Subject: New 1/8 scale buggy kit

Hello,

We sell radio-controlled cars to club racers and need a 1/8 scale, four-wheel-drive electric off-road buggy. It is sold as a kit that the owner builds. We expect to sell 3,000 a year.

Class rules allow 310 mm across the wheels and a wheelbase of 320 to 330 mm. Ready to run, it should weigh no more than 3.6 kg.

Owners bring their own electrics, and these must fit:
- one brushless motor, 42 mm across and 70 mm long, with a 5 mm shaft, 2,100 rpm per volt
- a 150 A speed controller
- a standard 40 x 20 mm servo giving 2 N m
- a hard-case battery, 139 x 47 x 48 mm, 14.8 V

Wheels must fit the usual 17 mm hex, with tyres 110 to 116 mm across.

Tracks are rough, dusty and sometimes wet. We want at least 50 mm of wheel travel, and a ground clearance that the owner can set anywhere from 26 to 29 mm. The car should reach 50 km/h on the flat and turn inside a 2 m circle. It will land flat from half a metre, and it will be driven into the boards: allow for a 200 N push on the nose. A knock on a front wheel must not wreck the servo.

Batteries are changed at the trackside between runs, so the body must come off and go back without tools.

The kits will be made by a specialist model-car workshop. It wants few moulding tools, so one tool should serve left and right wherever it can. It bags the parts and assembles nothing; the owner has only hand tools.

Please send us a proposal.

Regards

The designer's answer:

**What the track does to the car**

At 150 A the motor gives 60/(2π × 2,100) × 150 = 0.68 N m. That sizes the drive.

A flat landing from 0.5 m brings 3.6 × 9.81 × 0.5 = 17.7 J. With 29 mm under the chassis, the mean force is 17.7/0.029 = 610 N, or about 150 N a wheel. Peaks will be higher, so this sizes parts but proves nothing.

**One motor, four wheels, 24 mm under the axle**

A 112 mm tyre puts the axle at 56 mm. With 29 mm of clearance and a 3 mm floor, 24 mm is left below the axle line. Unloaded, the motor turns at 14.8 × 2,100 = 31,100 rpm, so a useful top speed needs a reduction near 10:1. In one module 1 stage, even a 13-tooth pinion would need a gear of over 130 mm, larger than the tyre.

I split it: 20 to 48 teeth at the centre and 10 to 43 at each axle, 10.32:1 in all. The 43-tooth ring gear nearly fills the gearbox, leaving 1.4 mm of wall beneath its chamber. The spur gear's tips reach 25 mm from the axis, so the floor has a window for them. Dirt can enter there; if it jams the gears, a blind pocket must replace the window.

Belts to the axles would be light, but they would run open in grit. I use steel shafts and three oil-filled differentials. The centre one gives each axle 0.68 × 2.4/2 = 0.82 N m. Each wheel gets 0.68 × 10.32/4 = 1.75 N m, which puts 140 MPa of shear in a drive shaft's 4 mm shank. The shafts are 42CrMo4; the gears are case-hardened 16MnCr5.

**Battery against motor**

A battery on the centreline would block the centre shafts, so it lies on the left, with motor, controller and servo on the right. They balance: 440 g × 33.5 mm is 14,700 g mm, against 285 × 34 + 100 × 33 + 56 × 32 = 14,800.

**A floor that can slide**

The chassis is 3 mm 7075 plate, with every screw head on its underside sunk flush. A moulded tub would need a tool 400 mm long and deep walls to be as stiff. Spread between the axles, the landing force bends the plate with 610 × 325/8 = 24,800 N mm. Where the battery's and motor's pockets lie side by side, 68 mm of width keeps full thickness; alone it would see 24,800/(68 × 9/6) = 243 MPa, about half of yield, before peaks and notches, which must still be worked out. A brace rod, 45 mm above the middle of the plate, shares the load; a laminate plate carries on from it to the rear gearbox.

Nylon side guards keep stones out. Each has one round screw hole and three slots, because nylon swells in the wet.

**Sixty millimetres of travel from short shocks**

A shock standing near the wheel would need a stroke almost as long as the travel, and a very tall tower. I put its foot 56 mm out along the 99.5 mm front arm, and 66 mm out at the rear. Strokes of 29 and 38 mm then give about 60 and 65 mm at the wheels.

The price is force. The front shock moves 56/99.5 × 78/92 = 0.48 of the wheel's travel, so 610/4 = 152 N at the wheel is about 320 N in the shock. Towers are therefore 4 mm 7075, screwed to lugs that ribs tie to the gearbox.

Threaded nuts set the springs. At the drawn height the springs carry 27 N at the wheels, about 2.8 kg; the rest is mostly wheels and hubs. Each nut can rise 2 mm or drop 12 mm, and 1 mm moves the front by about 2 mm.

**Steering round the centre shaft**

A single central crank would stand in the front shaft's path. Two bellcranks on posts 24 mm either side of it, joined by a plate, leave the way free.

The right crank contains the servo saver: two V faces held together by a spring, which ride apart under a knock. I estimate that they slip at about 1 N m, half the servo's torque.

The front wheel joint must bend and drive together. At 30.5° of steering, where the block meets its stop, and with the wheel at the top of its travel, it bends about 38°. Its pin slot is 7.2 mm long, which frees it to 40°.

**Body and bumper**

The shell is 1 mm polycarbonate on two posts, each with a wire clip. The nylon bumper bolts to the chassis. A flat board meets the front tyres first, as they stand 12 mm further forward, but a post or corner strikes the bumper itself. Its upright face ends 13 mm above the deck, so 200 N there tips it with 2,600 N mm. Its two screws sit 3.5 mm from the tipping edge and take about 370 N each, 5.6 MPa in their nylon threads.

**Making 3,000 kits with few tools**

- Plates are cut, milled and drilled; the aluminium ones are anodised. One arm mount serves all four places.
- Arms, gearboxes and carriers are moulded in 30% glass-filled nylon, with draft and cored lumps. Each arm turns over to fit the other side. Steering blocks and side guards still need left and right cavities.
- Bevel gears are moulded from steel powder and sintered, since their teeth draw along the axis; there are 12 spider gears in every car. Spur and pinion are hobbed, so their teeth run out freely.
- Shock bodies, caps and shafts, hex hubs, axles, balls and turnbuckles are turned. Tyres are compression moulded; shell and nose are vacuum formed with draft.

**Bought parts**

Ball bearings, O-rings, dowel pins, circlips, screws and lock nuts are standard. The electrics are the owner's.

**Order of assembly**

1. Build and fill the shocks and differentials; make up links and drive shafts.
2. Close the gearboxes and add their towers.
3. Fit the centre differential and motor, then the gearboxes with their shafts.
4. Add arms, sway bars, shocks and hubs. Each hub goes in 2 mm to one side, so that its drive shaft passes the spring.
5. Fit bumper, guards, steering, electrics and braces.
6. Fit battery, wheels, wing, nose and shell.

**Check against the brief**

- Width: met, 306 mm of the 310 allowed, with the arms level and the wheels straight ahead; steered, the front tyres reach further out. Wheelbase: met, 325 mm in 320 to 330.
- Mass: not shown. I expect about 3.58 kg with cables and oil, against 3.6 kg. With steel balls and turnbuckles, a 2 mm wing, 8 mm motor cradles and no floor pocket beside the spur gear it would be 3.65 kg, 50 g too much. Aluminium saves 25 g in the turnbuckles and 17 g in the balls; the 1.5 mm wing and 6 mm cradles save 10 g each, and the pocket 5 g, 67 g in all. Only about 17 g is left, so I count on a 440 g battery, and one over about 457 g takes the car over the limit. Its mass must be asked, and the parts weighed. The shell keeps its 1 mm, as thin bodywork cracks sooner.
- Electrics: met for the battery, in a 139.6 mm bay, the motor, in 42 mm cradles, and the servo, in a 42.5 × 20.8 mm opening. The controller, drawn 40 mm long, has 49 mm; its real size must be asked.
- Wheels: met, 17 mm hex and 112 mm tyres, in 110 to 116.
- Travel: met, 60 mm front and 65 mm rear for the 50 asked.
- Clearance: to be tested. I expect about 28 mm in front and 26 mm behind as first set, and the nuts cover 26 to 29 mm.
- Speed: to be tested. Unloaded it is 31,100/10.32 × π × 0.112 m, or 64 km/h; 50 km/h needs 79% of that.
- Turning: to be tested. I expect the outer wheel to turn 21.8° on the ground. Its radius is then 325/sin 21.8° = 875 mm, and the circle about 1.8 m with the tyre.
- Landing, nose push, servo protection, dust and wet: to be tested.
- Body without tools: met, with two clips. The battery strap beneath still has two lock nuts, which need a 7 mm spanner and wear with reuse; thumb nuts must replace them.
- Few tools: one for both sides is met for arms, gearbox covers and hub carriers; met too for steering blocks and guards, as each pair shares one tool with a left and a right cavity. That is two tools for four parts, each larger than a tool with a single cavity. Few overall isn't shown: 31 nylon shapes take 29 tools, which the workshop must agree.
- Hand tools: not shown. Eight shaft pins are 0.02 mm larger than their holes; the pressing force must be worked out, or the fit eased.
- 3,000 a year: the processes suit it; not costed.

Other weak spots stay open. The motor's position suits only one pinion size, until the chassis gets slots for its cradles' screws. Only the shocks limit droop. The turnbuckles have two right-hand threads, so a ball end must come off its ball to set the length. The shock pistons are 15.8 mm in a 16 mm bore, and some oil leaks past them. The thin wing cracks sooner than a 2 mm one. Aluminium balls wear faster in grit than steel ones, and aluminium turnbuckles buckle sooner. Their buckling load must be worked out, and balls and wing tested; going back adds 52 g. The 6 mm motor cradles have only 1 mm of metal on each side of their M4 foot threads, so an overtightened screw can split them; M3 screws must take over.

design.py (build123d, millimetres) builds the pieces and their assembly, and ends with product, the parts list, where each made piece names the folder of its shop programs. Part 1 of 3:

FILE: design.py
"""1/8 scale 4WD electric buggy: three differentials, four oil shocks, servo steering."""
from collections import defaultdict
from contextlib import contextmanager
from math import acos, atan2, cos, degrees, dist, hypot, pi, radians, sin, tan

from build123d import *


# Layout: x runs rearward from the front axle, y to the right. At an axle, u runs towards the middle of the car.
WHEELBASE, AXLE, RIDE, PLATE = 325, 56, 29, 3
DECK = RIDE + PLATE  # the chassis is flat, without kick-up
BOX_H = AXLE - DECK
TOP = AXLE + BOX_H  # the level of the braces
DRAFT = 0.6
PILOT = {2.5: 2, 3: 2.4, 4: 3.2}  # the screws form their own threads in nylon
CLEAR = {2.5: 2.7, 3: 3.2, 4: 4.2}
PITCH = {2.5: 0.45, 3: 0.5, 4: 0.7}
FLAT_HEAD = {3: 6, 4: 8}  # DIN 7991
CHASSIS = [(-41, 20, 4), (-33, 28, 4), (36, 28, 6), (66, 68, 10), (278, 68, 6), (293, 28, 6), (356, 28, 6)]
SPUR_WINDOW = [(225, -9, 3), (235, -9, 3), (235, 9, 3), (225, 9, 3)]
POCKETS, POCKET_DEEP = [(145, -33.5, 124, 38), (258, -40, 38, 36), (180, 34, 16, 30), (223.5, 38, 29, 40)], 1.5
GUARD = [(52, 54), (88, 93.5, 40), (244, 93.5, 45), (274, 78)]
GUARD_SCREWS, GUARD_BOSS, GUARD_LIP = [(x, 64) for x in (72, 148, 208, 268)], 7, 15
GUARD_SLOTS = (1.6, 0, 1.6, 2.4)  # the nylon swells away from its one round hole, so the others are slots
BUMPER = [(-38, DECK), (-44, DECK + 2, 3), (-44, 52, 12), (-33, 58), (-33, 55), (-41, 50, 9), (-41, 36), (-38, 35)]
BUMPER_SCREWS, BUMPER_BOSS = [(-36.5, -6), (-36.5, 6)], 8

# Drive
SPUR, PINION, RING, INPUT, MODULE = 48, 20, 43, 10, 1
SIDE, SPIDER, DIFF_MODULE = 20, 10, 0.9
BACKLASH = 0.12
CENTRE_X, CASE_R, CASE_RIM, GASKET, CASE_BOLTS = 238, 15.5, 7.6, 0.5, 12.6
LID, LID_BACK, DIFF_BEARING = CASE_RIM + GASKET, 11, 11.5
DIFF_PIN, DIFF_SEAL, SPUR_WIDE, OUTDRIVE_D, PIN_GROOVE, END_FLOAT = 6.7, 9.05, 6, 5.85, 5.2, 0.15
CUP_FLOOR, CUP_BALL, CUP_END, SLOT_END, SLOT = 20.5, 27, 33, 22, 3.1
BONE_PIN = (3, 11.5)  # the pin is 0.02 larger than its hole
INPUT_BEARINGS, INPUT_BALL, INPUT_CLIP, INPUT_END = (23.5, 30.5), 31, 35.65, 38.5
BONES = (CENTRE_X - CUP_BALL - INPUT_BALL, WHEELBASE - CENTRE_X - CUP_BALL - INPUT_BALL)
BOX_END, BOX_FOOT, BOX_EAR, BOX_TOP = 25, (6.5, 16), (18, 19.5), (20, 11)
LUG_TOP, LUG_L, LUG_RIB = 33.5, 12, 3.5
BULKHEAD, BULKHEAD_BOLT = 15.5, 12.5
MOTOR_X, MOTOR_Y, MOTOR_D, MOTOR_L = 214, MODULE * (SPUR + PINION) / 2, 42, 70
PINION_X, PINION_SCREW, PHASES = 219.5, 3.5, (-6, 0, 6)
CRADLES, CRADLE_T, CRADLE_FOOT, CRADLE_CLAMP, CRADLE_SLIT = (165, 195), 6, 18, 27.5, 1.5
CRADLE = [(-24, -BOX_H, 1), (24, -BOX_H, 1), (24, -9, 2), (CRADLE_CLAMP + 4, -9, 2), (CRADLE_CLAMP + 4, 7, 2), (24, 7, 2), (15, 25, 16), (-14, 25, 16), (-25, 10, 16)]

# Hubs: t runs outward from the middle of the universal joint
JOINT_Y, CASTER, JAW, JAW_T, CASTER_LEVELS = 118, 17.5, 11.7, 4.5, (-14, -9, -5, 5, 12)
SHAFT, PIN_SLOT = JOINT_Y - CUP_BALL, (2.5, 7.2)  # the slot lets the joint bend 40 degrees
LOCK_STOP, WEB_BACK = 30.5, 6.6  # the inner wheel's steering block meets the back of the caster block's web
HUB_BEARINGS, HUB_PIN, HEX, HEX_FACE, NUT_FACE, HUB_END = (7.5, 14.3), 22.75, 17, 25.5, 28.5, 34
RIM_R, RIM_IN, RIM_OUT = 40, -8, 34.5
TYRE_R, TYRE_W, TREAD_PINS, PIN_W, PIN_H = 56, 43, 60, 2.4, 2.6
TREAD = [(0, 53.4, 0), (3.9, 53.35, 1), (7.8, 53.2, 3), (11.7, 52.9, 5), (15.5, 52.5, 8), (19.2, 51.3, 35)]  # row, root radius, lean

# Suspension: pairs are front, rear
HINGE_Y, HINGE_Z, OUTER_Y, ARM_H, ARM_ROOT = 26, 38, 125.5, 9, 24.8
ARM = OUTER_Y - HINGE_Y
FORK, FORK_BACK, FORK_ROOT = ((-16, 4), (-16, 16)), (10.4, ARM_ROOT), 75.5
MOUNT_T, MOUNT_SCREW = 6, 15
TOWER_T, TOWER_LUG, TOWER_SCREWS, HOLE_STEP = 4, (0, 4.5), [(9.5, 85), (19.5, 84.5)], 4.3
TOWERS = ([(23, 80.5, 2), (23, 69.5, 3), (33.5, 69.5, 4), (34, 90, 8), (31, 104, 10), (48, 119.5, 4), (41.5, 129, 4), (17, 112, 25)],
          [(23, 80.5, 2), (23, 69.5, 3), (33.5, 69.5, 4), (34, 92, 8), (32, 115, 12), (53, 133.5, 4), (46.5, 143, 4), (18, 123, 25)])
TOWER_RECESS, RECESS_WIDE, SHOCK_ROW = 0.8, (5.2, 7.2), 35
CAMBER_IN, CAMBER_OUT = (28, 78), ((108.5, 84), (115, 84))
BALL_D, BALL_L, BALL_SWING, END_L, END_THREAD, TURNBUCKLES, LINK = 6.8, 9, 28, 20, 13, (60, 66), 26
TURNBUCKLE_HEX, TURNBUCKLE_THREAD = (5, 7), 15
SHOCK_TOP, SHOCK_FOOT, STANDOFF = ((33, 116), (38, 130)), (82, 92), 12.5
SHOCK_U = [-lug - TOWER_T - STANDOFF for lug in TOWER_LUG]
SHOCK_LONG, STROKE, PRELOAD = (106, 124), (29, 38), (22, 22)
SHOCK_NOW = [dist(top, (foot, HINGE_Z)) for top, foot in zip(SHOCK_TOP, SHOCK_FOOT)]
SHOCK_MOUTH, BODY_THREAD, CAP_EYE, PISTON_UP, SEAT, PISTON_HOLE = 10, -34, 6, 19.5, END_L + 1.5, 1.3
CAP_SKIRT, NUT_T, NUT_GROOVE = -15, 5, (1.7, 3.3)
SEAL_ROOM, SEAL_THREAD, SEAL_CAP, GUIDE, AIR_ROOM = (1, 6.2), 2.7, (3.2, 7), 1.6, (12, 2.5)
BUSH_D, BUSH_L, KINGPIN_D, KINGPIN_L = 4.9, 6.2, 3, 8
SPRING_D, SPRING_WIRE, SPRING_FREE, SPRING_COILS = 23.2, 1.4, (68, 83), (5.25, 6.25)
SWAY_D, SWAY_U, SWAY_Z, SWAY_END, SWAY_CLAMP, CLAMP_SCREW = (2.2, 2.4), -26.3, HINGE_Z + LINK, (12, 52), 14.5, 4
SWAY_PATH = [(15.5, SWAY_END[1]), (-1, SWAY_END[1]), (SWAY_U, 21)]
SWAY_BEND = 5

# Steering, mostly
POST, CRANK, RACK_Z, RACK_BALL, STEER_BALL = (56, 24), 22, 66, (27, 33), (24, -7)
CRANK_Z, TUBE_Z, SAVER_Z, SAVER_NUT, SAVER_ARM, HORN_Z = 69.2, (34, 79.4), 61, 41, 20, 77
POST_TOP = TUBE_Z[1] + 2 * END_FLOAT
SAVER_SPRING = (18.4, 2, 3, 26)  # outside, wire, coils, free length
VEE_Z, VEE_HALF = (65.5, 71.5), 8.5  # root and crest of the saver's V, and half its width
SERVO, SERVO_Z, SERVO_HOLES = (POST[0] + LINK, 22), 59.7, [(x, y) for x in (-5, 5) for y in (-14.65, 34.85)]
HORN, LOCK = POST[1] + SAVER_ARM - SERVO[1], 24
BRACE_X, BRACE_T = (62, 211), 4

# Electrics
BATTERY, BATTERY_AT, STOP_STUD, STOP_SCREW, STOP_THREAD = (139, 47, 48), (144.5, -33.5), 6, 11, 12
BAY = BATTERY[0] + 0.6
CONTROLLER, CONTROLLER_AT, TERMINALS = (40, 44, 34), (119, 33), [(x, -16) for x in range(-14, 15, 7)]
RECEIVER = (24, 20, 12)
RADIO, RADIO_AT, RADIO_SCREWS = (38, 36, 26), (259, 38), [(-15.5, 14.5), (15.5, -14.5)]
ANTENNA, ANTENNA_Z, ANTENNA_D, ANTENNA_WALL, ANTENNA_SCREW = (282, 31), (47, 276), 3.2, 0.7, 50.5

# Bodywork: shell and nose sit on their posts
SKIN, SKIRT, SHELL_ENDS, WINDOW = 1, 43, (7, 326), 1.6
BODY_POSTS, POST_D = ((15, 90.25), (303, 100)), 8
NOSE_TOP, TAIL = [seat + SKIN for _, seat in BODY_POSTS]
HOOD = NOSE_TOP + 0.25 + SKIN
PODS = [(SKIRT, 0, [(34, 52, 6), (80, 98, 42), (262, 98, 90), (293, 87, 5)]),  # height at x = 0, rise, half plan
        (64, 0.05, [(36, 51, 6), (82, 95.5, 42), (261, 95, 90), (290, 84, 5)]),
        (73, 0.06, [(38, 50, 6), (85, 87, 36), (258, 87, 90), (288, 78, 5)]),
        (83, 0.06, [(42, 44, 6), (90, 55, 60), (250, 55, 90), (286, 46, 5)])]
SPINE, TAIL_HALF, SPINE_DRAFT = [(-2, 30, 3), (18, 31, 14), (38, 60, 8), (236, 60, 60), (284, 48, 8), (289, 38)], 45.5, 3.5
ROOF = [(-5, HOOD), (50, HOOD, 30), (128, 139, 30), (222, 134, 70), (288, TAIL, 25), (314, TAIL, 7), (328, 129)]
CAB_FOOT, CAB_LEAN = (56, 84), 20
WINDSCREEN = [(14, 43, 2), (83, 34, 2)]  # up the slope from the cowl, half width
SIDE_WINDOWS = [[(66, 92, 1), (108, 94, 1), (122, 123, 1)], [(116, 94.5, 1), (170, 97, 1), (187, 127, 1), (131, 127.5, 2)],
                [(177, 97.5, 1), (222, 104, 23), (238, 120, 5), (194, 126.5, 1)]]
FRONT_ARCH, REAR_ARCH = [(54, 20), (54, 76, 14), (27, 87, 6)], [(74, 20), (74, 78, 10), (44, 93, 6)]
NOSE_AT, NOSE_TILT = (-41, 60), 24
NOSE = [(-41.8, 56), (-39, 73, 3), (-17, 87, 6), (-11, NOSE_TOP, 5), (40, NOSE_TOP)]
NOSE_PLAN, NOSE_TRIM = [(-4, 22.5, 4), (30, 25, 30), (80, 25, 4)], [(-10, 40), (35.5, 40), (35.5, 16, 4), (70, 14, 5)]
CLIP_D, CLIP_LEG, CLIP_TAIL, CLIP_EYE, CLIP_BEND = 1.6, 18, 5, 2.9, 1.8
WING_MID, WING_SIDE, WING_WALL = [(362, 146), (421, 146), (424, 182)], [(368, 137), (427, 145), (430.1, 182)], 1.5
WING_Y, WING_SCREW, LIP_SCREWS, LIP_Z = (39, 54, 106), (377, 23.5), (31.5, 94), 177
STAY_X, STAY_SCREWS = WHEELBASE + TOWER_LUG[1] + TOWER_T, (96, 113)

X, Y, Z = Vector(1, 0, 0), Vector(0, 1, 0), Vector(0, 0, 1)
CUT, KEEP, BOTH = Mode.SUBTRACT, Mode.INTERSECT, (-1, 1)


def outline(corners, inset=0):
    """A closed wire through corners (x, y) or (x, y, radius), moved inward by inset."""
    points = [Vector(*c[:2]) for c in corners]
    hand = 1 if sum(a.cross(b).Z for a, b in zip(points, points[1:] + points)) > 0 else -1
    arcs = []
    for k, (p, c) in enumerate(zip(points, corners)):
        a, b = (p - points[k - 1]).normalized(), (points[(k + 1) % len(points)] - p).normalized()
        turn, across = atan2(a.cross(b).Z, a.dot(b)), Z.cross(a + b).normalized()
        p += across * (hand * inset / cos(turn / 2))
        way = 1 if turn > 0 else -1
        r = max(c[2] - way * hand * inset, 0.1) if len(c) > 2 else 0
        arcs.append((p - a * (r * tan(abs(turn) / 2)), p + across * (way * r * (1 / cos(turn / 2) - 1)), p + b * (r * tan(abs(turn) / 2))))
    edges = []
    for arc, following in zip(arcs, arcs[1:] + arcs):
        edges += [Edge.make_three_point_arc(*arc)] if (arc[0] - arc[2]).length > 1e-6 else []
        edges += [Edge.make_line(arc[2], following[0])] if (arc[2] - following[0]).length > 1e-6 else []
    return Wire(edges)


def about_x(half):
    return half + [(x, -y, *r) for x, y, *r in half[::-1]]


def about_y(half):
    return half + [(-x, y, *r) for x, y, *r in half[::-1]]


def oblong(x0, y0, x1, y1, *radius):
    return [(x0, y0, *radius), (x1, y0, *radius), (x1, y1, *radius), (x0, y1, *radius)]


def slot(x, y, travel, d):
    return oblong(x - (travel + d) / 2, y - d / 2, x + (travel + d) / 2, y + d / 2, d / 2)


def prism(corners, start, end, draft=0, plane=Plane.XY, inset=0):
    """An outline drawn on a plane at start and extruded to end, narrowing by its draft."""
    ends = [(start, inset), (end, inset + abs(end - start) * tan(radians(draft)))]
    if draft:
        return Solid.make_loft([plane.offset(z) * outline(corners, i) for z, i in ends], ruled=True)
    return Solid.extrude(plane.offset(start) * Face(outline(corners, inset)), plane.z_dir * (end - start))


def pad(corners, start, end, draft=0, plane=Plane.XY, inset=0, mode=Mode.ADD):
    add(prism(corners, start, end, draft, plane, inset), mode=mode)


def spin(*corners, mode=Mode.ADD):
    """Revolves an outline of (radius, z) about z."""
    revolve(Plane.XZ * Face(outline(corners)), Axis.Z, mode=mode)


def rod(start, end, d, draft=0):
    way = Vector(end) - Vector(start)
    plane = Plane(start, z_dir=way)
    return Solid.make_cone(d / 2, d / 2 - way.length * tan(radians(draft)), way.length, plane) if draft else Solid.make_cylinder(d / 2, way.length, plane)


def boss(start, end, d, draft=0):
    add(rod(start, end, d, draft))


def bore(start, end, d, draft=0):
    add(rod(start, end, d, draft), mode=CUT)


def holes(points, d, start=-200, end=200):
    add([rod((*p, start), (*p, end), d) for p in points], mode=CUT)


def cored(points, d, start, end):
    """Holes from tapered core pins that come in at start; d holds halfway."""
    add([rod((*p, start), (*p, end), d + abs(end - start) * tan(radians(DRAFT)), DRAFT) for p in points], mode=CUT)


def countersink(point, z, way, size):
    """A 90 degree seat for a flat screw, which goes in along way (1 up, -1 down)."""
    bore((*point, z), (*point, z + way * (FLAT_HEAD[size] - size) / 2), FLAT_HEAD[size], 45)


def ring(outside, inside, start, end):
    with BuildPart() as part:
        spin(*oblong(inside / 2, start, outside / 2, end))
    return part.part


def polygon(count, radius, start=0):
    return [(radius * cos(radians(start + 360 * k / count)), radius * sin(radians(start + 360 * k / count))) for k in range(count)]


def hexagon(flats):
    return polygon(6, flats / 2 / cos(pi / 6), 30)


def half_tooth(teeth, module, radius, pressure, shift=0):
    """Half the angle that an involute tooth takes up at a radius."""
    angle, base = radians(pressure), module * teeth / 2 * cos(radians(pressure))
    roll = acos(min(base / radius, 1))
    return (pi / 2 + 2 * shift * tan(angle) - BACKLASH / module) / teeth + tan(angle) - angle - tan(roll) + roll


def spur_teeth(teeth, start, end, phase=0):
    pitch = MODULE * teeth / 2
    radii = (pitch - 1.25 * MODULE, max(pitch * cos(radians(20)), pitch - MODULE), pitch, pitch + MODULE)
    with BuildSketch(Plane.XY.offset(start)) as wheel:
        with BuildLine():
            for k in range(teeth):
                up, down, after = [[Vector(r, 0).rotate(Axis.Z, 360 * (n + phase) / teeth + way * degrees(half_tooth(teeth, MODULE, r, 20))) for r in radii] for n, way in ((k, -1), (k, 1), (k + 1, -1))]
                ThreePointArc(up[1:])
                Line(up[3], down[3])
                ThreePointArc(down[1:])
                Polyline(down[1], down[0], after[0], after[1])
        make_face()
    extrude(wheel.sketch, end - start)


def bevel_teeth(teeth, mate, module, face, shift, hole, back):
    """A straight bevel gear with its apex at the origin and a gap towards x; back closes its outline."""
    cone, far = atan2(teeth, mate), module * hypot(teeth, mate) / 2
    root, tip, toe = module * (shift - 1.1), module * (shift + 0.85), 1 - face / far
    along = Vector(sin(cone), 0, cos(cone))

    def edge(high, scale=1):
        return scale * (far * sin(cone) + high * cos(cone)), scale * (far * cos(cone) - high * sin(cone))

    def flank(high, way):
        half = half_tooth(teeth / cos(cone), module, far * tan(cone) + min(high, tip), 25, shift) / cos(cone)
        half *= max(1, (far * tan(cone) * cos(radians(25)) / (far * tan(cone) + high)) ** 1.5)
        point = Vector(edge(high)[0], 0, edge(high)[1]).rotate(Axis.Z, way * degrees(pi / teeth - half))
        return point * (far / point.dot(along))

    spin((hole, edge(root, toe)[1]), edge(root, toe), edge(tip, toe), edge(tip), (edge(tip)[0], back[0]), *back[1:])
    sections = []
    for scale in (toe - 0.05, 1.25):
        a, b = [[flank(h, way) * scale for h in (root, (root + tip) / 2, tip + 0.02, tip + 0.6)] for way in BOTH]
        lines = [Edge.make_line(p, q) for p, q in ((a[2], a[3]), (a[3], b[3]), (b[3], b[2]), (b[0], a[0]))]
        sections.append(Wire([Edge.make_three_point_arc(*a[:3]), *lines[:3], Edge.make_three_point_arc(*b[2::-1]), lines[3]]))
    gap = Solid.make_loft(sections, ruled=True)
    add([gap.rotate(Axis.Z, 360 * k / teeth) for k in range(teeth)], mode=CUT)


# Chassis

def chassis_screws():
    """Where the flat screws go up through the chassis, by what they hold."""
    stops = [BATTERY_AT[0] + s * (BAY / 2 + STOP_STUD) for s in BOTH]
    return {"front gearbox": [(e * BOX_FOOT[0], s * BOX_FOOT[1]) for e in BOTH for s in BOTH],
            "rear gearbox": [(WHEELBASE + e * BOX_FOOT[0], s * BOX_FOOT[1]) for e in BOTH for s in BOTH],
            "bulkheads": [(CENTRE_X + e * BULKHEAD, s * BULKHEAD_BOLT) for e in BOTH for s in BOTH],
            "posts": [(POST[0], s * POST[1]) for s in BOTH],
            "cradles": [(x, MOTOR_Y + s * CRADLE_FOOT) for x in CRADLES for s in BOTH],
            "stops": [(x, BATTERY_AT[1] + s * STOP_SCREW) for x in stops for s in BOTH],
            "studs": [(x, BATTERY_AT[1]) for x in stops],
            "servo": [(SERVO[0] + x, SERVO[1] + y) for x, y in SERVO_HOLES],
            "radio": [(RADIO_AT[0] + x, RADIO_AT[1] + y) for x, y in RADIO_SCREWS],
            "bumper": BUMPER_SCREWS}


def chassis_holes():
    return [(p, 3 if name in ("servo", "radio", "bumper") else 4) for name, points in chassis_screws().items() for p in points]


def chassis_pockets():
    return [oblong(x - long / 2, y - wide / 2, x + long / 2, y + wide / 2, 6) for x, y, long, wide in POCKETS]


def make_chassis():
    with BuildPart() as part:
        pad(about_x(CHASSIS), RIDE, DECK)
        pad(SPUR_WINDOW, RIDE, DECK, mode=CUT)
        for corners in chassis_pockets():
            pad(corners, DECK - POCKET_DEEP, DECK, mode=CUT)
        for point, size in chassis_holes():
            holes([point], CLEAR[size])
            countersink(point, RIDE, 1, size)
        holes(about_x(GUARD_SCREWS), 3)
    return part.part


def make_side_guard(side):
    with BuildPart() as part:
        pad([*GUARD, (274, 61), (67, 61), (57, 49.5)], DECK, DECK + GUARD_LIP, 1)
        pad([(34, 34.25), *GUARD[1:3], (304, 62.5), (304, 40)], DECK + 2, DECK + GUARD_LIP, -1, inset=2.4, mode=CUT)
        pad(oblong(130, 92.7, 195, 96), DECK + 1, DECK + GUARD_LIP, -1, mode=CUT)
        pad(oblong(72, 62, 268, 65.5), DECK, DECK + GUARD_BOSS - 1.5, 2)
        for point, travel in zip(GUARD_SCREWS, GUARD_SLOTS):
            pad(slot(*point, travel, 7.6), DECK, DECK + GUARD_BOSS, 1)
            pad(slot(*point, travel, FLAT_HEAD[3]), DECK + GUARD_BOSS, DECK + GUARD_BOSS - (FLAT_HEAD[3] - 3) / 2, 45, mode=CUT)
            pad(slot(*point, travel, CLEAR[3]), DECK, DECK + GUARD_BOSS, mode=CUT)
    return part.part if side > 0 else part.part.mirror(Plane.XZ)


def make_bumper():
    with BuildPart() as part:
        pad(BUMPER, -31, 31, plane=Plane.XZ)
        pad(oblong(-32, 28, 32, 62, 1), -33, -45, 8, Plane.YZ, mode=KEEP)
        for _, y in BUMPER_SCREWS:
            pad(oblong(y - 2.8, DECK - 1, y + 2.8, DECK + BUMPER_BOSS - 0.4), -42, -33, 1, Plane.YZ)
        split(bisect_by=Plane.XY.offset(DECK))
        holes(BUMPER_SCREWS, PILOT[3], DECK, DECK + BUMPER_BOSS)
    return part.part


def make_top_brace():
    x, y = POST
    with BuildPart() as part:
        pad(about_x([(10, 5, 2), (14, 5), (15, 16, 3), (30, 16, 8), (x - 2, y + 7, 6), (x + 8, y + 3, 6), (x + 3, 11, 5), (BRACE_X[0] + 6, 3, 2)]), TOP, TOP + BRACE_T, 2)
        for corners in ([(25, 0, 1), (38, 9, 2), (53, 0, 1), (38, -9, 2)], [(26, 5, 1), (35, 11.5, 1), (26, 13, 1)], [(26, -5, 1), (35, -11.5, 1), (26, -13, 1)],
                        [(36, 14.5, 1), (56, 2.5, 1), (55, 16, 1), (46, 22, 2)], [(36, -14.5, 1), (56, -2.5, 1), (55, -16, 1), (46, -22, 2)]):
            pad(corners, TOP + BRACE_T, TOP + 2, 2, mode=CUT)
        for s in BOTH:
            boss((x, s * y, TOP), (x, s * y, POST_TOP), 7.2)
        holes(about_x([POST]), CLEAR[4])
        holes(about_x([BOX_TOP]) + [(BODY_POSTS[0][0], 0), (BRACE_X[0], 0)], CLEAR[3])
    return part.part

def make_centre_plate():
    with BuildPart() as part:
        pad(about_x([(BRACE_X[1] - 6, 5, 3), (CENTRE_X - 23, 8, 3), (CENTRE_X - 20, 18, 4), (CENTRE_X + 20, 18, 5), (272, 7, 12), (284, 7, 12), (WHEELBASE - 24, 16, 5), (WHEELBASE - 14, 16, 3)]), TOP, TOP + PLATE)
        pad(oblong(CENTRE_X - 12, -9, CENTRE_X + 11, 9, 3), TOP, TOP + PLATE, mode=CUT)
        holes(chassis_screws()["bulkheads"], CLEAR[4])
        holes(about_x([(WHEELBASE - BOX_TOP[0], BOX_TOP[1])]) + [(BODY_POSTS[1][0], 0), (BRACE_X[1], 0)], CLEAR[3])
    return part.part


def make_brace_rod():
    half = (BRACE_X[1] - BRACE_X[0]) / 2 - END_L
    with BuildPart() as part:
        spin(*about_x([(0, half + 11), (1.5, half + 11), (2, half + 10.5), (2, half), (3, half)]))
    return part.part

# Gearboxes and differentials inside

def gearbox_half():
    """What case and cover share; the split lies on z = 0 and y is up."""
    boss((-15, 0, 0), (15, 0, 0), 2 * BOX_END)
    pad(oblong(-14, -30, 14, 30), 0, 26, DRAFT, mode=KEEP)
    boss((-18.5, 0, 0), (18.5, 0, 0), 21)
    pad(oblong(-20.5, -26, 20.5, 22, 3), 0, 3, DRAFT)
    for s in BOTH:
        pad(oblong(s * 11.5, -26, s * 20.5, -11.8, 1), 0, BOX_END, DRAFT)
        boss((s * BOX_EAR[0], BOX_EAR[1], 0), (s * BOX_EAR[0], BOX_EAR[1], 9), 7, DRAFT)


def gearbox_room(ear_hole):
    add(rod((-12, 0, 0), (12, 0, 0), 45.2) & prism(oblong(-11.5, -30, 11.5, 30), 0, 24, DRAFT), mode=CUT)
    bore((-DIFF_BEARING - 5 - END_FLOAT, 0, 0), (DIFF_BEARING + 5 + END_FLOAT, 0, 0), 16)  # bearings 688
    bore((-22, 0, 0), (22, 0, 0), 13)
    for s in BOTH:
        bore((s * BOX_FOOT[1], -30, BOX_FOOT[0]), (s * BOX_FOOT[1], -BOX_H + 10.5, BOX_FOOT[0]), PILOT[4])
    cored(about_y([(MOUNT_SCREW, HINGE_Z - AXLE)]), PILOT[3], BOX_END, 10)
    cored(about_y([BOX_EAR]), ear_hole, 12, 0)


def make_gearbox_case(axle):
    lugs = about_y([(y, z - AXLE) for y, z in TOWER_SCREWS])
    with BuildPart() as part:
        gearbox_half()
        boss((0, 0, 16), (0, 0, INPUT_BEARINGS[1] + 5), 25.8, DRAFT)
        for s in BOTH:
            pad(oblong(s * (BOX_TOP[1] - 3), 6, s * (BOX_TOP[1] + 3), 26), 0, BOX_TOP[0] + 3.5, DRAFT)
        pad(oblong(-30, -BOX_H, 30, BOX_H), 0, 40, mode=KEEP)
        pad(about_y([(19, 20), (19, LUG_TOP)]), 0, 3, DRAFT)
        for foot, end in [(BOX_EAR[1], LUG_L)] + [(BOX_H + 0.5, -TOWER_LUG[axle])] * axle:
            for x, y in lugs:  # a rib ties each lug to the body and backs the tower above its screw
                boss((x, y, 0), (x, y, end), 7, DRAFT)
                pad(oblong(x - LUG_RIB / 2, foot, x + LUG_RIB / 2, LUG_TOP), 0, end, DRAFT)
        for s in BOTH:
            pad(oblong(s * 12, BOX_EAR[1] - 3, s * (TOWER_SCREWS[1][0] + LUG_RIB / 2), BOX_EAR[1] + 3), 0, LUG_L, DRAFT)
        gearbox_room(PILOT[3])
        cored(lugs, PILOT[3], -TOWER_LUG[axle], 10.7)
        holes([(0, 0)], 18, 0)
        holes([(0, 0)], 21, 0, INPUT_BEARINGS[0] + 5)  # bearings 6801
        holes([(0, 0)], 21, INPUT_BEARINGS[1])
        for s in BOTH:
            bore((s * BOX_TOP[1], BOX_H, BOX_TOP[0]), (s * BOX_TOP[1], BOX_H - 10, BOX_TOP[0]), PILOT[3])
    return part.part


def make_gearbox_cover():
    high = SWAY_Z - AXLE
    with BuildPart() as part:
        gearbox_half()
        for s in BOTH:
            pad(oblong(s * (SWAY_CLAMP - 3), high - 7, s * (SWAY_CLAMP + 3), high + 7, 2), 0, BOX_END, DRAFT)
        pad(oblong(-30, -BOX_H, 30, BOX_H), 0, 40, mode=KEEP)
        gearbox_room(CLEAR[3])
        cored(about_y([(SWAY_CLAMP, high + k * CLAMP_SCREW) for k in BOTH]), PILOT[2.5], BOX_END, 16)
    return part.part


def make_bulkhead():
    """Half a bearing block of the centre differential, which lies at -x; the split is on z = 0."""
    with BuildPart() as part:
        boss((-4, 0, 0), (2.6, 0, 0), 21)
        pad(oblong(-1.5, -BULKHEAD_BOLT, 1.5, BULKHEAD_BOLT), 0, BOX_H, DRAFT)
        for s in BOTH:
            boss((0, s * BULKHEAD_BOLT, 0), (0, s * BULKHEAD_BOLT, BOX_H), 8, DRAFT)
        split(bisect_by=Plane.XY)
        bore((-5, 0, 0), (DIFF_BEARING + 5 + END_FLOAT - BULKHEAD, 0, 0), 16)  # bearing 688
        bore((-5, 0, 0), (5, 0, 0), 13)
        cored([(0, s * BULKHEAD_BOLT) for s in BOTH], CLEAR[4] + 0.2, BOX_H, 0)
    return part.part


def diff_hub(way):
    """The wall that carries a bearing, with the bore and the O-ring's chamber for an outdrive."""
    spin(*[(r, way * z) for r, z in [(3, LID + 1.9), (4.2, LID + 1.9), (4.2, LID), (8, LID), (8, LID_BACK), (5.2, LID_BACK), (5.2, DIFF_BEARING),
                                     (4, DIFF_BEARING), (4, DIFF_BEARING + 5), (3, DIFF_BEARING + 5)]])


def lid_holes():
    for point in polygon(4, CASE_BOLTS, 45):
        holes([point], CLEAR[3])
        countersink(point, LID_BACK, -1, 3)


def make_diff_case():
    with BuildPart() as part:
        boss((0, 0, CASE_RIM), (0, 0, -LID_BACK), 2 * CASE_R, DRAFT)
        bore((0, 0, CASE_RIM), (0, 0, -LID), 19.8, DRAFT)
        for turn in (0, 90, 180, 270):
            plane = Plane.XY.rotated((0, 0, turn))
            pad(oblong(0, -5.7, 10.25, 5.7, 0.5), CASE_RIM, -LID, DRAFT, plane, mode=CUT)  # a spider's pocket
            pad(oblong(9, -1.63, 12.7, 1.63), CASE_RIM, -1.55, DRAFT, plane, mode=CUT)  # a cross shaft's slot
            pad(oblong(14.6, -3.5, 17, 3.5), -LID_BACK, CASE_RIM - 3, DRAFT, plane, mode=CUT)
        pad(oblong(9, -1.5, 13.4, 1.5), CASE_RIM, -LID, DRAFT, mode=CUT)  # the drive pin goes down this groove
        holes([(0, 0)], 12)
        diff_hub(-1)
        cored(polygon(4, CASE_BOLTS, 45), PILOT[3], CASE_RIM, -LID)
    return part.part


def make_gasket():
    with BuildPart() as part:
        add(ring(2 * CASE_R, 19.8, CASE_RIM, LID))
        holes(polygon(4, CASE_BOLTS, 45), CLEAR[3])
    return part.part


def make_ring_gear():
    with BuildPart() as part:
        bevel_teeth(RING, INPUT, MODULE, 5, -0.25, 16, [9, (18, LID_BACK), (7, LID_BACK), (7, LID), (15.9, LID)])
        diff_hub(1)
        lid_holes()
    return part.part


def make_input_gear():
    with BuildPart() as part:
        bevel_teeth(INPUT, RING, MODULE, 5, 0.25, 0, [22.6, (0, 22.6)])
        spin((0, 22.6), (7, 22.6), (7, INPUT_BEARINGS[0]), (6, INPUT_BEARINGS[0]), (6, INPUT_END), (0, INPUT_END))
        add(ring(13, 11.5, INPUT_CLIP - 0.05, INPUT_CLIP + 1.05), mode=CUT)  # DIN 471 groove
        bore((0, 0, INPUT_END), (0, 0, INPUT_BALL - 4.6), 8.4, DRAFT)
        bore((0, 0, INPUT_BALL), (0, 0, 19.5), 4, DRAFT)
        pad(oblong(-8, -SLOT / 2, 8, SLOT / 2), INPUT_BALL - 2.5, INPUT_END, mode=CUT)
    return part.part


def make_side_gear():
    with BuildPart() as part:
        bevel_teeth(SIDE, SPIDER, DIFF_MODULE, 3.2, -0.15, 3, [LID - 0.1, (3, LID - 0.1)])
        pad(oblong(-PIN_GROOVE, -1.35, PIN_GROOVE, 1.35), DIFF_PIN - 1.35, LID, mode=CUT)
    return part.part


def make_spider_gear():
    with BuildPart() as part:
        bevel_teeth(SPIDER, SIDE, DIFF_MODULE, 3.2, 0.15, 1.575, [10, (1.575, 10)])
    return part.part


def make_cross_shaft():
    with BuildPart() as part:
        boss((-12.5, 0, 0), (12.5, 0, 0), 3)
        pad(oblong(-1.55, -2, 1.55, 2), 0, 2, mode=CUT)
    return part.part


def make_spur_gear():
    with BuildPart() as part:
        spur_teeth(SPUR, LID_BACK - SPUR_WIDE, LID_BACK, 0.5)
        holes([(0, 0)], 38, 0, LID)
        holes([(0, 0)], 12)
        diff_hub(1)
        lid_holes()
    return part.part


def make_pinion():
    with BuildPart() as part:
        spur_teeth(PINION, 7, 14)
        boss((0, 0, 0), (0, 0, 7), 13)
        holes([(0, 0)], 5)
        bore((0, 0, PINION_SCREW), (7, 0, PINION_SCREW), 4)
    return part.part


def make_outdrive():
    with BuildPart() as part:
        spin((0, 3.2), (2.5, 3.2), (OUTDRIVE_D / 2, 3.6), (OUTDRIVE_D / 2, 16.6), (5, 16.6), (6, 17.6), (6, CUP_END), (4.9, CUP_END), (4.1, CUP_END - 1.5), (4.1, CUP_FLOOR), (0, CUP_FLOOR))
        pad(oblong(-SLOT / 2, -7, SLOT / 2, 7), SLOT_END, CUP_END, mode=CUT)
        bore((-4, 0, DIFF_PIN), (4, 0, DIFF_PIN), 2.6)
    return part.part


def bone(long, first, second):
    """A 4 mm shaft with a ball of that radius at each end."""
    ends = []
    for r in (first, second):
        ends.append([(0, -r), (r, -r, r), (r, r * tan(pi / 8), r), (2, r * 2**0.5 - 2, 1)])
    spin(*ends[0], *[(x, long - z, *f) for x, z, *f in ends[1][::-1]])


def make_dogbone(long):
    with BuildPart() as part:
        bone(long, 4, 4)
        for z in (0, long):
            bore((-5, 0, z), (5, 0, z), BONE_PIN[0])
    return part.part


def make_dogbone_pin():
    return make_pin(BONE_PIN[0] + 0.02, BONE_PIN[1])


def make_drive_shaft():
    wide, long = [size / 2 for size in PIN_SLOT]
    with BuildPart() as part:
        bone(SHAFT, 4, 4.5)
        bore((-5, 0, 0), (5, 0, 0), BONE_PIN[0])
        bore((-5, 0, SHAFT), (5, 0, SHAFT), 4.6)
        pad(oblong(-wide, SHAFT - long, wide, SHAFT + long, wide), -5, 5, plane=Plane.XZ, mode=CUT)  # the cross pin swings here
    return part.part


def make_barrel():
    with BuildPart() as part:
        spin(*about_x([(0, 3.5), (1.95, 3.5), (2.25, 3.2)]))
        bore((-3, 0, 0), (3, 0, 0), 2.1)
    return part.part


def make_stub_axle():
    with BuildPart() as part:
        spin((0, 4.7), (4.6, 4.7), (4.6, -2), (5.4, -3), (6.5, -3), (6.5, 6.5), (4, 6.5), (4, 31.5), (3.5, 32), (2, 32), (2, 19), (0, 19))
        bore((-7, 0, 0), (7, 0, 0), 2.1)
        bore((-5, 0, HUB_PIN), (5, 0, HUB_PIN), 3.1)
    return part.part


def make_joint_sleeve():
    with BuildPart() as part:
        spin((6.55, -2.5), (7.4, -2.5), (7.4, 7.1), (5.2, 7.1), (5.2, HUB_BEARINGS[0]), (4.1, HUB_BEARINGS[0]), (4.1, 6.5), (6.55, 6.5))
    return part.part


def make_motor_cradle():  # the mesh is fixed for one pinion
    """Open at +x, where a screw draws it shut; y is up."""
    with BuildPart() as part:
        pad(CRADLE, -CRADLE_T / 2, CRADLE_T / 2)
        holes([(0, 0)], MOTOR_D)
        pad(oblong(15, -CRADLE_SLIT / 2, 35, CRADLE_SLIT / 2), -5, 5, mode=CUT)
        bore((CRADLE_CLAMP, -10, 0), (CRADLE_CLAMP, 0, 0), 3)
        bore((CRADLE_CLAMP, 0, 0), (CRADLE_CLAMP, 10, 0), CLEAR[3])
        for s in BOTH:
            bore((s * CRADLE_FOOT, -BOX_H, 0), (s * CRADLE_FOOT, 9.5 - BOX_H, 0), 4)
    return part.part


# Wheels

def make_hex_hub():
    with BuildPart() as part:
        pad(hexagon(HEX), 20, HEX_FACE)
        spin((4, HUB_BEARINGS[1] + 5 + END_FLOAT), (5.2, HUB_BEARINGS[1] + 5 + END_FLOAT), (5.2, 20), (6, 20), (6, HUB_END - 0.7), (5.3, HUB_END), (4, HUB_END))  # M12 x 1
        holes([(0, 0)], 8.03)
        bore((-9, 0, HUB_PIN), (9, 0, HUB_PIN), 3.1)
    return part.part


def make_wheel_nut():
    with BuildPart() as part:
        pad(hexagon(HEX), 0, 4.5)
        spin((6, 0), (10, 0), (10, 3.5), (8.3, 4.5), (6, 4.5), mode=KEEP)
    return part.part


def make_wheel():
    with BuildPart() as part:
        spin((6.1, HEX_FACE), (14.8, HEX_FACE), (17.4, RIM_OUT - 2), (RIM_R - 1.8, RIM_OUT - 2, 1), (RIM_R - 1.3, RIM_IN), (RIM_R + 1.5, RIM_IN), (RIM_R + 1.5, RIM_IN + 1.5),
             (RIM_R, RIM_IN + 1.5), (RIM_R, RIM_OUT - 1.5), (RIM_R + 1.5, RIM_OUT - 1.5), (RIM_R + 1.5, RIM_OUT), (15.8, RIM_OUT, 1.5), (13.5, NUT_FACE, 1), (6.1, NUT_FACE))
        boss((0, 0, HEX_FACE), (0, 0, 20.5), 24, 1)
        pad(hexagon(HEX + 0.15), 20, HEX_FACE, mode=CUT)  # 17 mm hex
        for turn in range(0, 360, 60):
            pad(oblong(16, -0.7, RIM_R - 0.8, 0.7), RIM_OUT - 1, HEX_FACE + 1.5, DRAFT, Plane.XY.rotated((0, 0, turn)))  # ribs
    return part.part


def carcass(inset):
    half = [(RIM_R, 19.75), (RIM_R + 1.55, 19.75), (RIM_R + 2.2, TYRE_W / 2, 1), (51.9, TYRE_W / 2, 5.5)] if not inset else [(RIM_R, 17), (RIM_R + 2.5, 17), (RIM_R + 4, 19.5, 1), (50, 19.5, 3.6)]
    return half + [(TYRE_R - 2 - inset, 0, 130)] + [(r, -z, *f) for r, z, *f in half[::-1]]


def make_tyre():
    with BuildPart() as part:
        spin(*carcass(0))
        spin(*carcass(2), mode=CUT)
        pin = prism(oblong(-PIN_W / 2, -PIN_W / 2, PIN_W / 2, PIN_W / 2), -0.8, PIN_H, 4, Plane.YZ)
        add([Rot(0, 0, 360 * (k + row / 2) / TREAD_PINS) * Pos(r, 0, s * z) * Rot(0, -s * lean, 0) * pin
             for row, (z, r, lean) in enumerate(TREAD) for s in (BOTH if z else [1]) for k in range(TREAD_PINS)])
    return part.part


def make_tyre_insert():
    with BuildPart() as part:
        spin(*carcass(2))
    return part.part


# Suspension

def arm_screws(axle):
    return [(-21.5, 9), (21.5, 9), (1, 41), (SHOCK_U[axle] + 11, 71)]


def make_arm(axle):
    """The inner hinge lies along x, which is u. Turned over, it fits the other side."""
    u, foot, back = SHOCK_U[axle], SHOCK_FOOT[axle] - HINGE_Y, FORK_BACK[axle]
    edge, sway, (near, far) = u - 8.3, SWAY_END[1] - HINGE_Y, FORK[axle]
    if axle:
        lead, trail = [(-ARM_ROOT, 7), (edge, 14), (edge, 78), (-ARM_ROOT, 86)], []
        crotch, corner_ahead, corner_behind = (-20.3, 20), [(u - 4.5, 72.5, 1)], [(20.9, 73, 1)]
    else:  # both edges are drawn in where the rim passes at full lock and full bump
        lead, trail = [(-ARM_ROOT, 64), (-22.8, 76, 6), (-ARM_ROOT, 84)], [(back, ARM - 6), (15.6, 76, 3), (12.7, 68, 3), (ARM_ROOT, 43)]
        crotch, corner_ahead, corner_behind = (-18.3, 11.2), [(u - 2.5, 72.5, 1), (u - 4.5, 63, 1)], [(8.5, 67, 1), (8.5, 73, 1)]
    plan = [(-ARM_ROOT, 0), *lead, (-ARM_ROOT, ARM), (-20.3, ARM), (crotch[0], FORK_ROOT, 2), (crotch[1], FORK_ROOT, 1), (back - 4.5, ARM), (back, ARM),
            *trail, (ARM_ROOT, 0), (19, 0), (19, 6.5, 2), (-19, 6.5, 2), (-19, 0)]
    windows = [[(u - 3.5, 12.5, 1), (-4, 10.5, 1), (u - 4.5, 34, 1)], [(-1, 14, 1), (-1, 38.5, 1), (u - 2.5, 39, 1)], oblong(3, 10.5, 20.6, 39.3, 1),
               [(u - 4.5, 42.5, 1), (u + 8.5, 42.5, 1), (u + 8.5, 72.5, 1), *corner_ahead], [(u + 12.5, 42.7, 1), (20.6, 42.7, 1), *corner_behind, (u + 13.5, 73, 1)]]
    with BuildPart() as part:
        for s in BOTH:
            pad(plan, 0, s * ARM_H / 2, 1)
            for corners in windows:
                pad(corners, 0, s * ARM_H / 2, -1, mode=CUT)
            for screw_at in arm_screws(axle):
                boss((*screw_at, 0), (*screw_at, s * ARM_H / 2), 5.3, 1)
        for start, end, y in ((-ARM_ROOT, -13, 0), (13, ARM_ROOT, 0), (-ARM_ROOT, near - 0.2, ARM), (far + 0.2, back, ARM)):
            boss((start, y, 0), (end, y, 0), ARM_H + 0.4)
        for start, end, y in ((u - 6, u - BALL_L / 2, foot), (u + BALL_L / 2, u + 12.5, foot), (0, SWAY_END[0] - BALL_L / 2, sway), (SWAY_END[0] + BALL_L / 2, ARM_ROOT, sway)):
            boss((start, y, 0), (end, y, 0), 7)
        pad([(foot - 16, 0, 1), (foot, -4.2, 9), (foot + 11, 0, 1), (foot, 4.2, 9)], edge + 1, edge - 2, 5, Plane.YZ)
        bore((-30, 0, 0), (30, 0, 0), CLEAR[4])
        bore((-30, ARM, 0), (30, ARM, 0), CLEAR[3])
        bore((-35, foot, 0), (u, foot, 0), CLEAR[3])
        bore((u, foot, 0), (u + 14, foot, 0), PILOT[3])
        bore((SWAY_END[0], sway, 0), (30, sway, 0), CLEAR[3])
        bore((-2, sway, 0), (SWAY_END[0], sway, 0), PILOT[3])
        holes(arm_screws(axle), PILOT[2.5])
        holes([(-1, 11), (u - 4.3, 37.3)] + [(edge + 4.7, 78)] * axle, 2.5)  # cores in the thick corners
    return part.part


def make_arm_cover(axle):
    u, back = SHOCK_U[axle], FORK_BACK[axle]
    with BuildPart() as part:
        pad([(-24.5, 6, 2), (24.5, 6, 2), (24.5, 15, 2), (5, 15, 2), (5, 37, 2), (24, 37, 2), (back - 0.8, 74.5, 2), (u + 7, 74.5, 2), (u + 7, 41, 2), (-24.5, 41, 2)], -0.75, 0.75)
        holes(arm_screws(axle), CLEAR[2.5])
    return part.part


def make_arm_mount():  # one piece for all four places, without toe
    with BuildPart() as part:
        pad(about_y([(HINGE_Y + 5, -5, 4.5), (HINGE_Y + 5, 5, 4.5)]), 0, MOUNT_T)
        pad(oblong(-10, -2.25, 10, 2.25, 2.25), 0, MOUNT_T, mode=CUT)
        holes(about_y([(HINGE_Y, 0)]), 4.1)
        holes(about_y([(MOUNT_SCREW, 0)]), CLEAR[3])
    return part.part


def tower_rows(axle):
    """The five shock holes and the four camber link holes of one side."""
    (y, z), slope = SHOCK_TOP[axle], radians(SHOCK_ROW)
    return [[(y + k * HOLE_STEP * cos(slope), z + k * HOLE_STEP * sin(slope)) for k in range(-2, 3)], [(CAMBER_IN[0], CAMBER_IN[1] + k * HOLE_STEP) for k in range(-1, 3)]]


def tower_holes(axle):
    return about_y([p for row in tower_rows(axle) for p in row] + TOWER_SCREWS + [(WING_SCREW[1], z) for z in STAY_SCREWS] * axle)


def recess(row, wide, side):
    (y0, z0), (y1, z1) = row[0], row[-1]
    return Pos(side * (y0 + y1) / 2, (z0 + z1) / 2) * SlotCenterToCenter(dist(row[0], row[-1]), wide, degrees(atan2(z1 - z0, side * (y1 - y0))))


def make_tower(axle):
    """y is height; the shocks hang on the side of +z."""
    windows = [about_y([(18, 90, 2), (18, 105, 3), (8, 107, 12)])] if axle == 0 else [[(s * 2.5, 92, 2), (s * 17, 92, 2), (s * 17, 110, 2)] for s in BOTH] + [about_y([(0.1, 96), (15, 116, 2)])[1:]]
    with BuildPart() as part:
        pad(about_y(TOWERS[axle]), 0, TOWER_T)
        for corners in windows:
            pad(corners, 0, TOWER_T, mode=CUT)
        with BuildSketch(Plane.XY.offset(TOWER_T)):
            add([recess(row, wide, s) for row, wide in zip(tower_rows(axle), RECESS_WIDE) for s in BOTH])
        extrude(amount=-TOWER_RECESS, mode=CUT)
        holes(tower_holes(axle), CLEAR[3])
    return part.part


def kingpin(x, high):
    """A point given across and along the kingpin, as (rearward, up)."""
    lean = radians(CASTER)
    return x * cos(lean) + high * sin(lean), high * cos(lean) - x * sin(lean)

def caster_outlines():
    """Web, upper jaw, lower jaw and the window for the drive shaft."""
    (near, far), low, ear, lean = FORK[0], HINGE_Z - AXLE - 4.5, CAMBER_OUT[0][1] - AXLE + 4.5, radians(CASTER)
    upper = [kingpin(-6.5, JAW), kingpin(6.5, JAW), kingpin(6.5, JAW + JAW_T), kingpin(-6.5, JAW + JAW_T)]
    lower = [(near, low, 2), (far, low, 2), (far, -JAW / cos(lean) - far * tan(lean)), kingpin(-7, -JAW), (near, -13)]
    web = [*lower[:2], (far, -12, 3.2), (8.5, -7.5, 3), (8.5, 5, 3.2), *upper[1:3], (0, (JAW + JAW_T) / cos(lean), 3.2), (0, ear, 2), (-6, ear, 2), (-6, 18, 6), (near, -6, 6)]
    return web, upper, lower, oblong(-7.7, -9, 4.5, 9, 4)


def make_caster_block(side):
    """x is rearward on the left side, y up, z outward."""
    (web, upper, lower, window), (back, floor, ear, jaw, tip) = caster_outlines(), CASTER_LEVELS
    hinge, ball = (HINGE_Z - AXLE, OUTER_Y - JOINT_Y), (CAMBER_OUT[0][1] - AXLE, CAMBER_OUT[0][0] - JOINT_Y)
    with BuildPart() as part:
        pad(web, back, ear)
        pad([kingpin(*p) for p in oblong(-30, -JAW, 30, JAW)], floor, ear, mode=CUT)
        pad(upper, floor, jaw)
        pad(lower, floor, tip)
        pad(window, back, floor, mode=CUT)
        bore((*kingpin(0, -30), 0), (*kingpin(0, 30), 0), 4)
        bore((*kingpin(0, -30), 0), (*kingpin(0, -JAW - JAW_T), 0), 8)
        bore((-20, *hinge), (20, *hinge), 3.1)
        bore((-20, *ball), (20, *ball), CLEAR[3])
    return part.part if side < 0 else part.part.mirror(Plane.YZ)

def make_kingpin():
    """An M4 thread holds it in the caster block; the steering block turns on its plain end."""
    r = KINGPIN_D / 2
    with BuildPart() as part:
        spin((0, -KINGPIN_L), (r - 0.3, -KINGPIN_L), (r, 0.3 - KINGPIN_L), (r, -JAW_T), (2, -JAW_T), (2, -PITCH[4]), (1.77, -PITCH[4]), (1.77, 0), (3.8, 0), (3.8, 0.5), (2, 2.2), (0, 2.2))
        pad(hexagon(2.5), 2.2, 0.6, mode=CUT)
    return part.part


def hub_bores():
    holes([(0, 0)], 13)
    bore((0, 0, -6), (0, 0, HUB_BEARINGS[0]), 18, 3)
    holes([(0, 0)], 16, end=HUB_BEARINGS[0] + 5)  # bearings 688
    holes([(0, 0)], 16, HUB_BEARINGS[1])


def make_steering_block(side):
    """x is rearward on the left side, y along the kingpin, z outward."""
    (x, t), top, lock = STEER_BALL, JAW - 0.2, radians(LOCK_STOP)
    stop = [(WEB_BACK / cos(lock) - z * tan(lock), z, 1) for z in (1, t - 4.5)]
    with BuildPart() as part:
        pad([(-4.5, -4.5, 4.4), (4.5, -4.5, 4.4), (4.5, 2), (4.2, 9, 1), (-4.2, 9, 1), (-4.5, 2)], 7.9, top, plane=Plane.XZ)
        pad([(-4.5, -4.5, 4.4), (4.5, -4.5, 4.4), (4.5, 1.5, 1), *stop, (x + 4.5, t - 4.5, 4.4), (x + 4.5, 7, 3.5), (8, 12, 2), (-4.1, 12, 1), (-4.5, 2)], -top, -7.9, plane=Plane.XZ)
        for z in (-12, 16):
            pad(oblong(-40, -8.1, 40, 8.1), z, 2, DRAFT, mode=CUT)
        boss((0, 0, 2), (0, 0, HUB_BEARINGS[1] + 5), 21.4, DRAFT)
        pad([(8, 2), (17, 9), (5, 9)], 2, 6, 2)
        hub_bores()
        bore((0, -15, 0), (0, 15, 0), CLEAR[KINGPIN_D])
        bore((x, 0, t), (x, 15, t), CLEAR[3])
    return part.part if side < 0 else part.part.mirror(Plane.YZ)


def make_hub_carrier():
    """y is up, z outward."""
    low, t, wide = HINGE_Z - AXLE, OUTER_Y - JOINT_Y, FORK[1][1]
    high, ball = CAMBER_OUT[1][1] - AXLE, CAMBER_OUT[1][0] - JOINT_Y
    with BuildPart() as part:
        for end, web in ((2, t - 2.2), (HUB_BEARINGS[1] + 5, t + 2.2)):
            boss((0, 0, t), (0, 0, end), 21.4, DRAFT)
            pad(about_y([(4, -13, 2), (9, low), (wide - 0.5, low), (wide - 0.5, -11, 4), (7.2, 12, 4), (7.2, 19)]), t, web, 2)
        for s in BOTH:
            boss((s * 7, low, t), (s * wide, low, t), ARM_H)
            ear = prism([(7, t + 2), (high + 4.5, t + 2, 1.5), (high + 4.5, ball - 4.5, 4), (high - 4, ball - 4.5, 4), (7, 3)], 0, s * 9, plane=Plane.YZ)
            add(ear & prism(oblong(s * (BALL_L / 2 - 0.08), 0, s * 7.65, 40), t + 2.1, ball - 5, DRAFT))
        hub_bores()
        bore((-20, low, t), (20, low, t), CLEAR[3])
        bore((-20, high, ball), (20, high, ball), CLEAR[3])
    return part.part


def make_ball():
    neck = 2.2
    with BuildPart() as part:
        Sphere(BALL_D / 2)
        boss((0, 0, -BALL_L / 2), (0, 0, BALL_L / 2), 2 * neck)
        holes([(0, 0)], 3.1)
    return part.part


def ball_eye(x):
    """A ring that snaps over a ball."""
    seat = Solid.make_sphere(BALL_D / 2 + 0.06).fuse(*[rod((0, 0, s * 2.3), (0, 0, s * 1), 8.15, 41) for s in BOTH])
    add(Pos(x, 0, 0) * ring(11.5, 1, -2, 2))
    add(Pos(x, 0, 0) * seat, mode=CUT)


def make_ball_end():
    with BuildPart() as part:
        boss((8.5, 0, 0), (END_L, 0, 0), 7.6)
        boss((8.5, 0, 0), (4.6, 0, 0), 7.6, 25)
        ball_eye(0)
        bore((END_L - END_THREAD, 0, 0), (END_L, 0, 0), 4)
    return part.part


def make_ball_link():
    with BuildPart() as part:
        boss((4.6, 0, 0), (LINK - 4.6, 0, 0), 3.9)
        ball_eye(0)
        ball_eye(LINK)
    return part.part


def make_turnbuckle(axle):  # both threads are right-hand, so the length is set by turning a ball end
    half = TURNBUCKLES[axle] / 2
    with BuildPart() as part:
        spin(*about_x([(0, half), (1.5, half), (2, half - 0.5)]))
        pad(hexagon(TURNBUCKLE_HEX[0]), -TURNBUCKLE_HEX[1] / 2, TURNBUCKLE_HEX[1] / 2)
    return part.part


def sway_path():
    with BuildLine(mode=Mode.PRIVATE) as path:
        FilletPolyline(*about_x(SWAY_PATH), radius=SWAY_BEND)
    return path.wire()


def make_sway_bar(axle):
    with BuildPart() as part:
        with BuildSketch(Plane((*SWAY_PATH[0], 0), z_dir=X)):
            Circle(SWAY_D[axle] / 2)
        sweep(path=sway_path())
    return part.part


def make_sway_clamp():
    with BuildPart() as part:
        pad(oblong(-3, -7, 3, 7, 2.9), 0, 4, 1)
        pad([(-1.3, -1), (1.3, -1), (1.3, 2.6, 1.25), (-1.3, 2.6, 1.25)], -4, 4, plane=Plane.YZ, mode=CUT)
        holes([(0, s * CLAMP_SCREW) for s in BOTH], CLEAR[2.5])
    return part.part


def make_sway_collar():
    with BuildPart() as part:
        Sphere(BALL_D / 2)
        spin((0, 0), (2.2, 0), (2.2, 4.5), (4.2, 4.5), (4.2, 9.5), (0, 9.5))
        split(bisect_by=Plane.XY.offset(-2.8))
        holes([(0, 0)], 2.5)
        bore((-5, 0, 7), (5, 0, 7), 3)
    return part.part


# Shocks: the upper pieces hang from the upper eye at z = 0, the lower ones stand on the lower eye

def shock_floor(axle):
    return -PISTON_UP - STROKE[axle]


def shaft_top(axle):
    return SHOCK_LONG[axle] + shock_floor(axle)


def make_shock_body(axle):
    floor = shock_floor(axle)
    wall, end = [floor - z for z in SEAL_ROOM]
    with BuildPart() as part:  # M20 x 1 for cap and preload nut, M10 x 0.5 for the seal cap
        spin((8, -SHOCK_MOUTH), (9.4, -SHOCK_MOUTH), (10, -SHOCK_MOUTH - 0.6), (10, BODY_THREAD), (9.3, BODY_THREAD - 0.7), (9.3, floor - 1), (8.8, floor - 1.5),
             (5, floor - 1.5), (5, end + 0.3), (4.7, end), (3.25, end), (3.25, wall), (2.2, wall), (2.2, floor), (8, floor))
    return part.part


def make_shock_cap():
    with BuildPart() as part:
        spin((0, 5.5), (5.5, 5.5, 5.5), (5.5, -5), (11.5, -8, 1.5), (11.5, CAP_SKIRT), (10, CAP_SKIRT), (10, -11), (10.2, -11), (10.2, 1 - SHOCK_MOUTH), (0, 1 - SHOCK_MOUTH))
        holes([(0, 0)], AIR_ROOM[0], -SHOCK_MOUTH, 1 - SHOCK_MOUTH + AIR_ROOM[1])  # the bladder yields into this as the shaft comes in
        for s in BOTH:
            pad(oblong(s * CAP_EYE / 2, -8, s * 8, 8), -5, 6, mode=CUT)
        bore((-4, 0, 0), (4, 0, 0), BUSH_D + 0.1)
    return part.part


def make_bladder():
    with BuildPart() as part:
        spin((0, -12.2), (5.6, -12.2, 1.2), (6.6, -8.9), (9.6, -8.9), (9.6, -10.1), (7.4, -10.1), (6.3, -13, 2), (0, -13))
    return part.part


def make_seal_guide():
    return ring(6.4, 4.1, -GUIDE / 2, GUIDE / 2)


def make_seal_cap():
    """The floor of the shock's bore is at z = 0."""
    (mouth, end), seat = SEAL_CAP, SEAL_ROOM[1]
    with BuildPart() as part:
        spin((2.2, -end), (6.5, -end), (6.5, -mouth), (5, -mouth), (5, 1.1 - seat), (5.2, 1.1 - seat), (5.2, -seat), (2.2, -seat))
    return part.part


def make_piston():
    with BuildPart() as part:
        add(ring(15.8, 2.6, 0, 2.5))
        holes(polygon(6, 5.8), PISTON_HOLE)
    return part.part


def make_shock_shaft(axle):
    top = shaft_top(axle)
    with BuildPart() as part:
        spin((0, 9), (1.5, 9), (2, 9.5), (2, top), (1.25, top), (1.25, top + 5.5), (0.95, top + 5.8), (0, top + 5.8))
    return part.part

def make_preload_nut():
    low, high = NUT_GROOVE
    with BuildPart() as part:
        spin((10, 0), (11.7, 0), (12, 0.3), (12, NUT_T - 0.3), (11.7, NUT_T), (10, NUT_T), (10, high), (11.1, high), (11.1, low), (10, low))
    return part.part
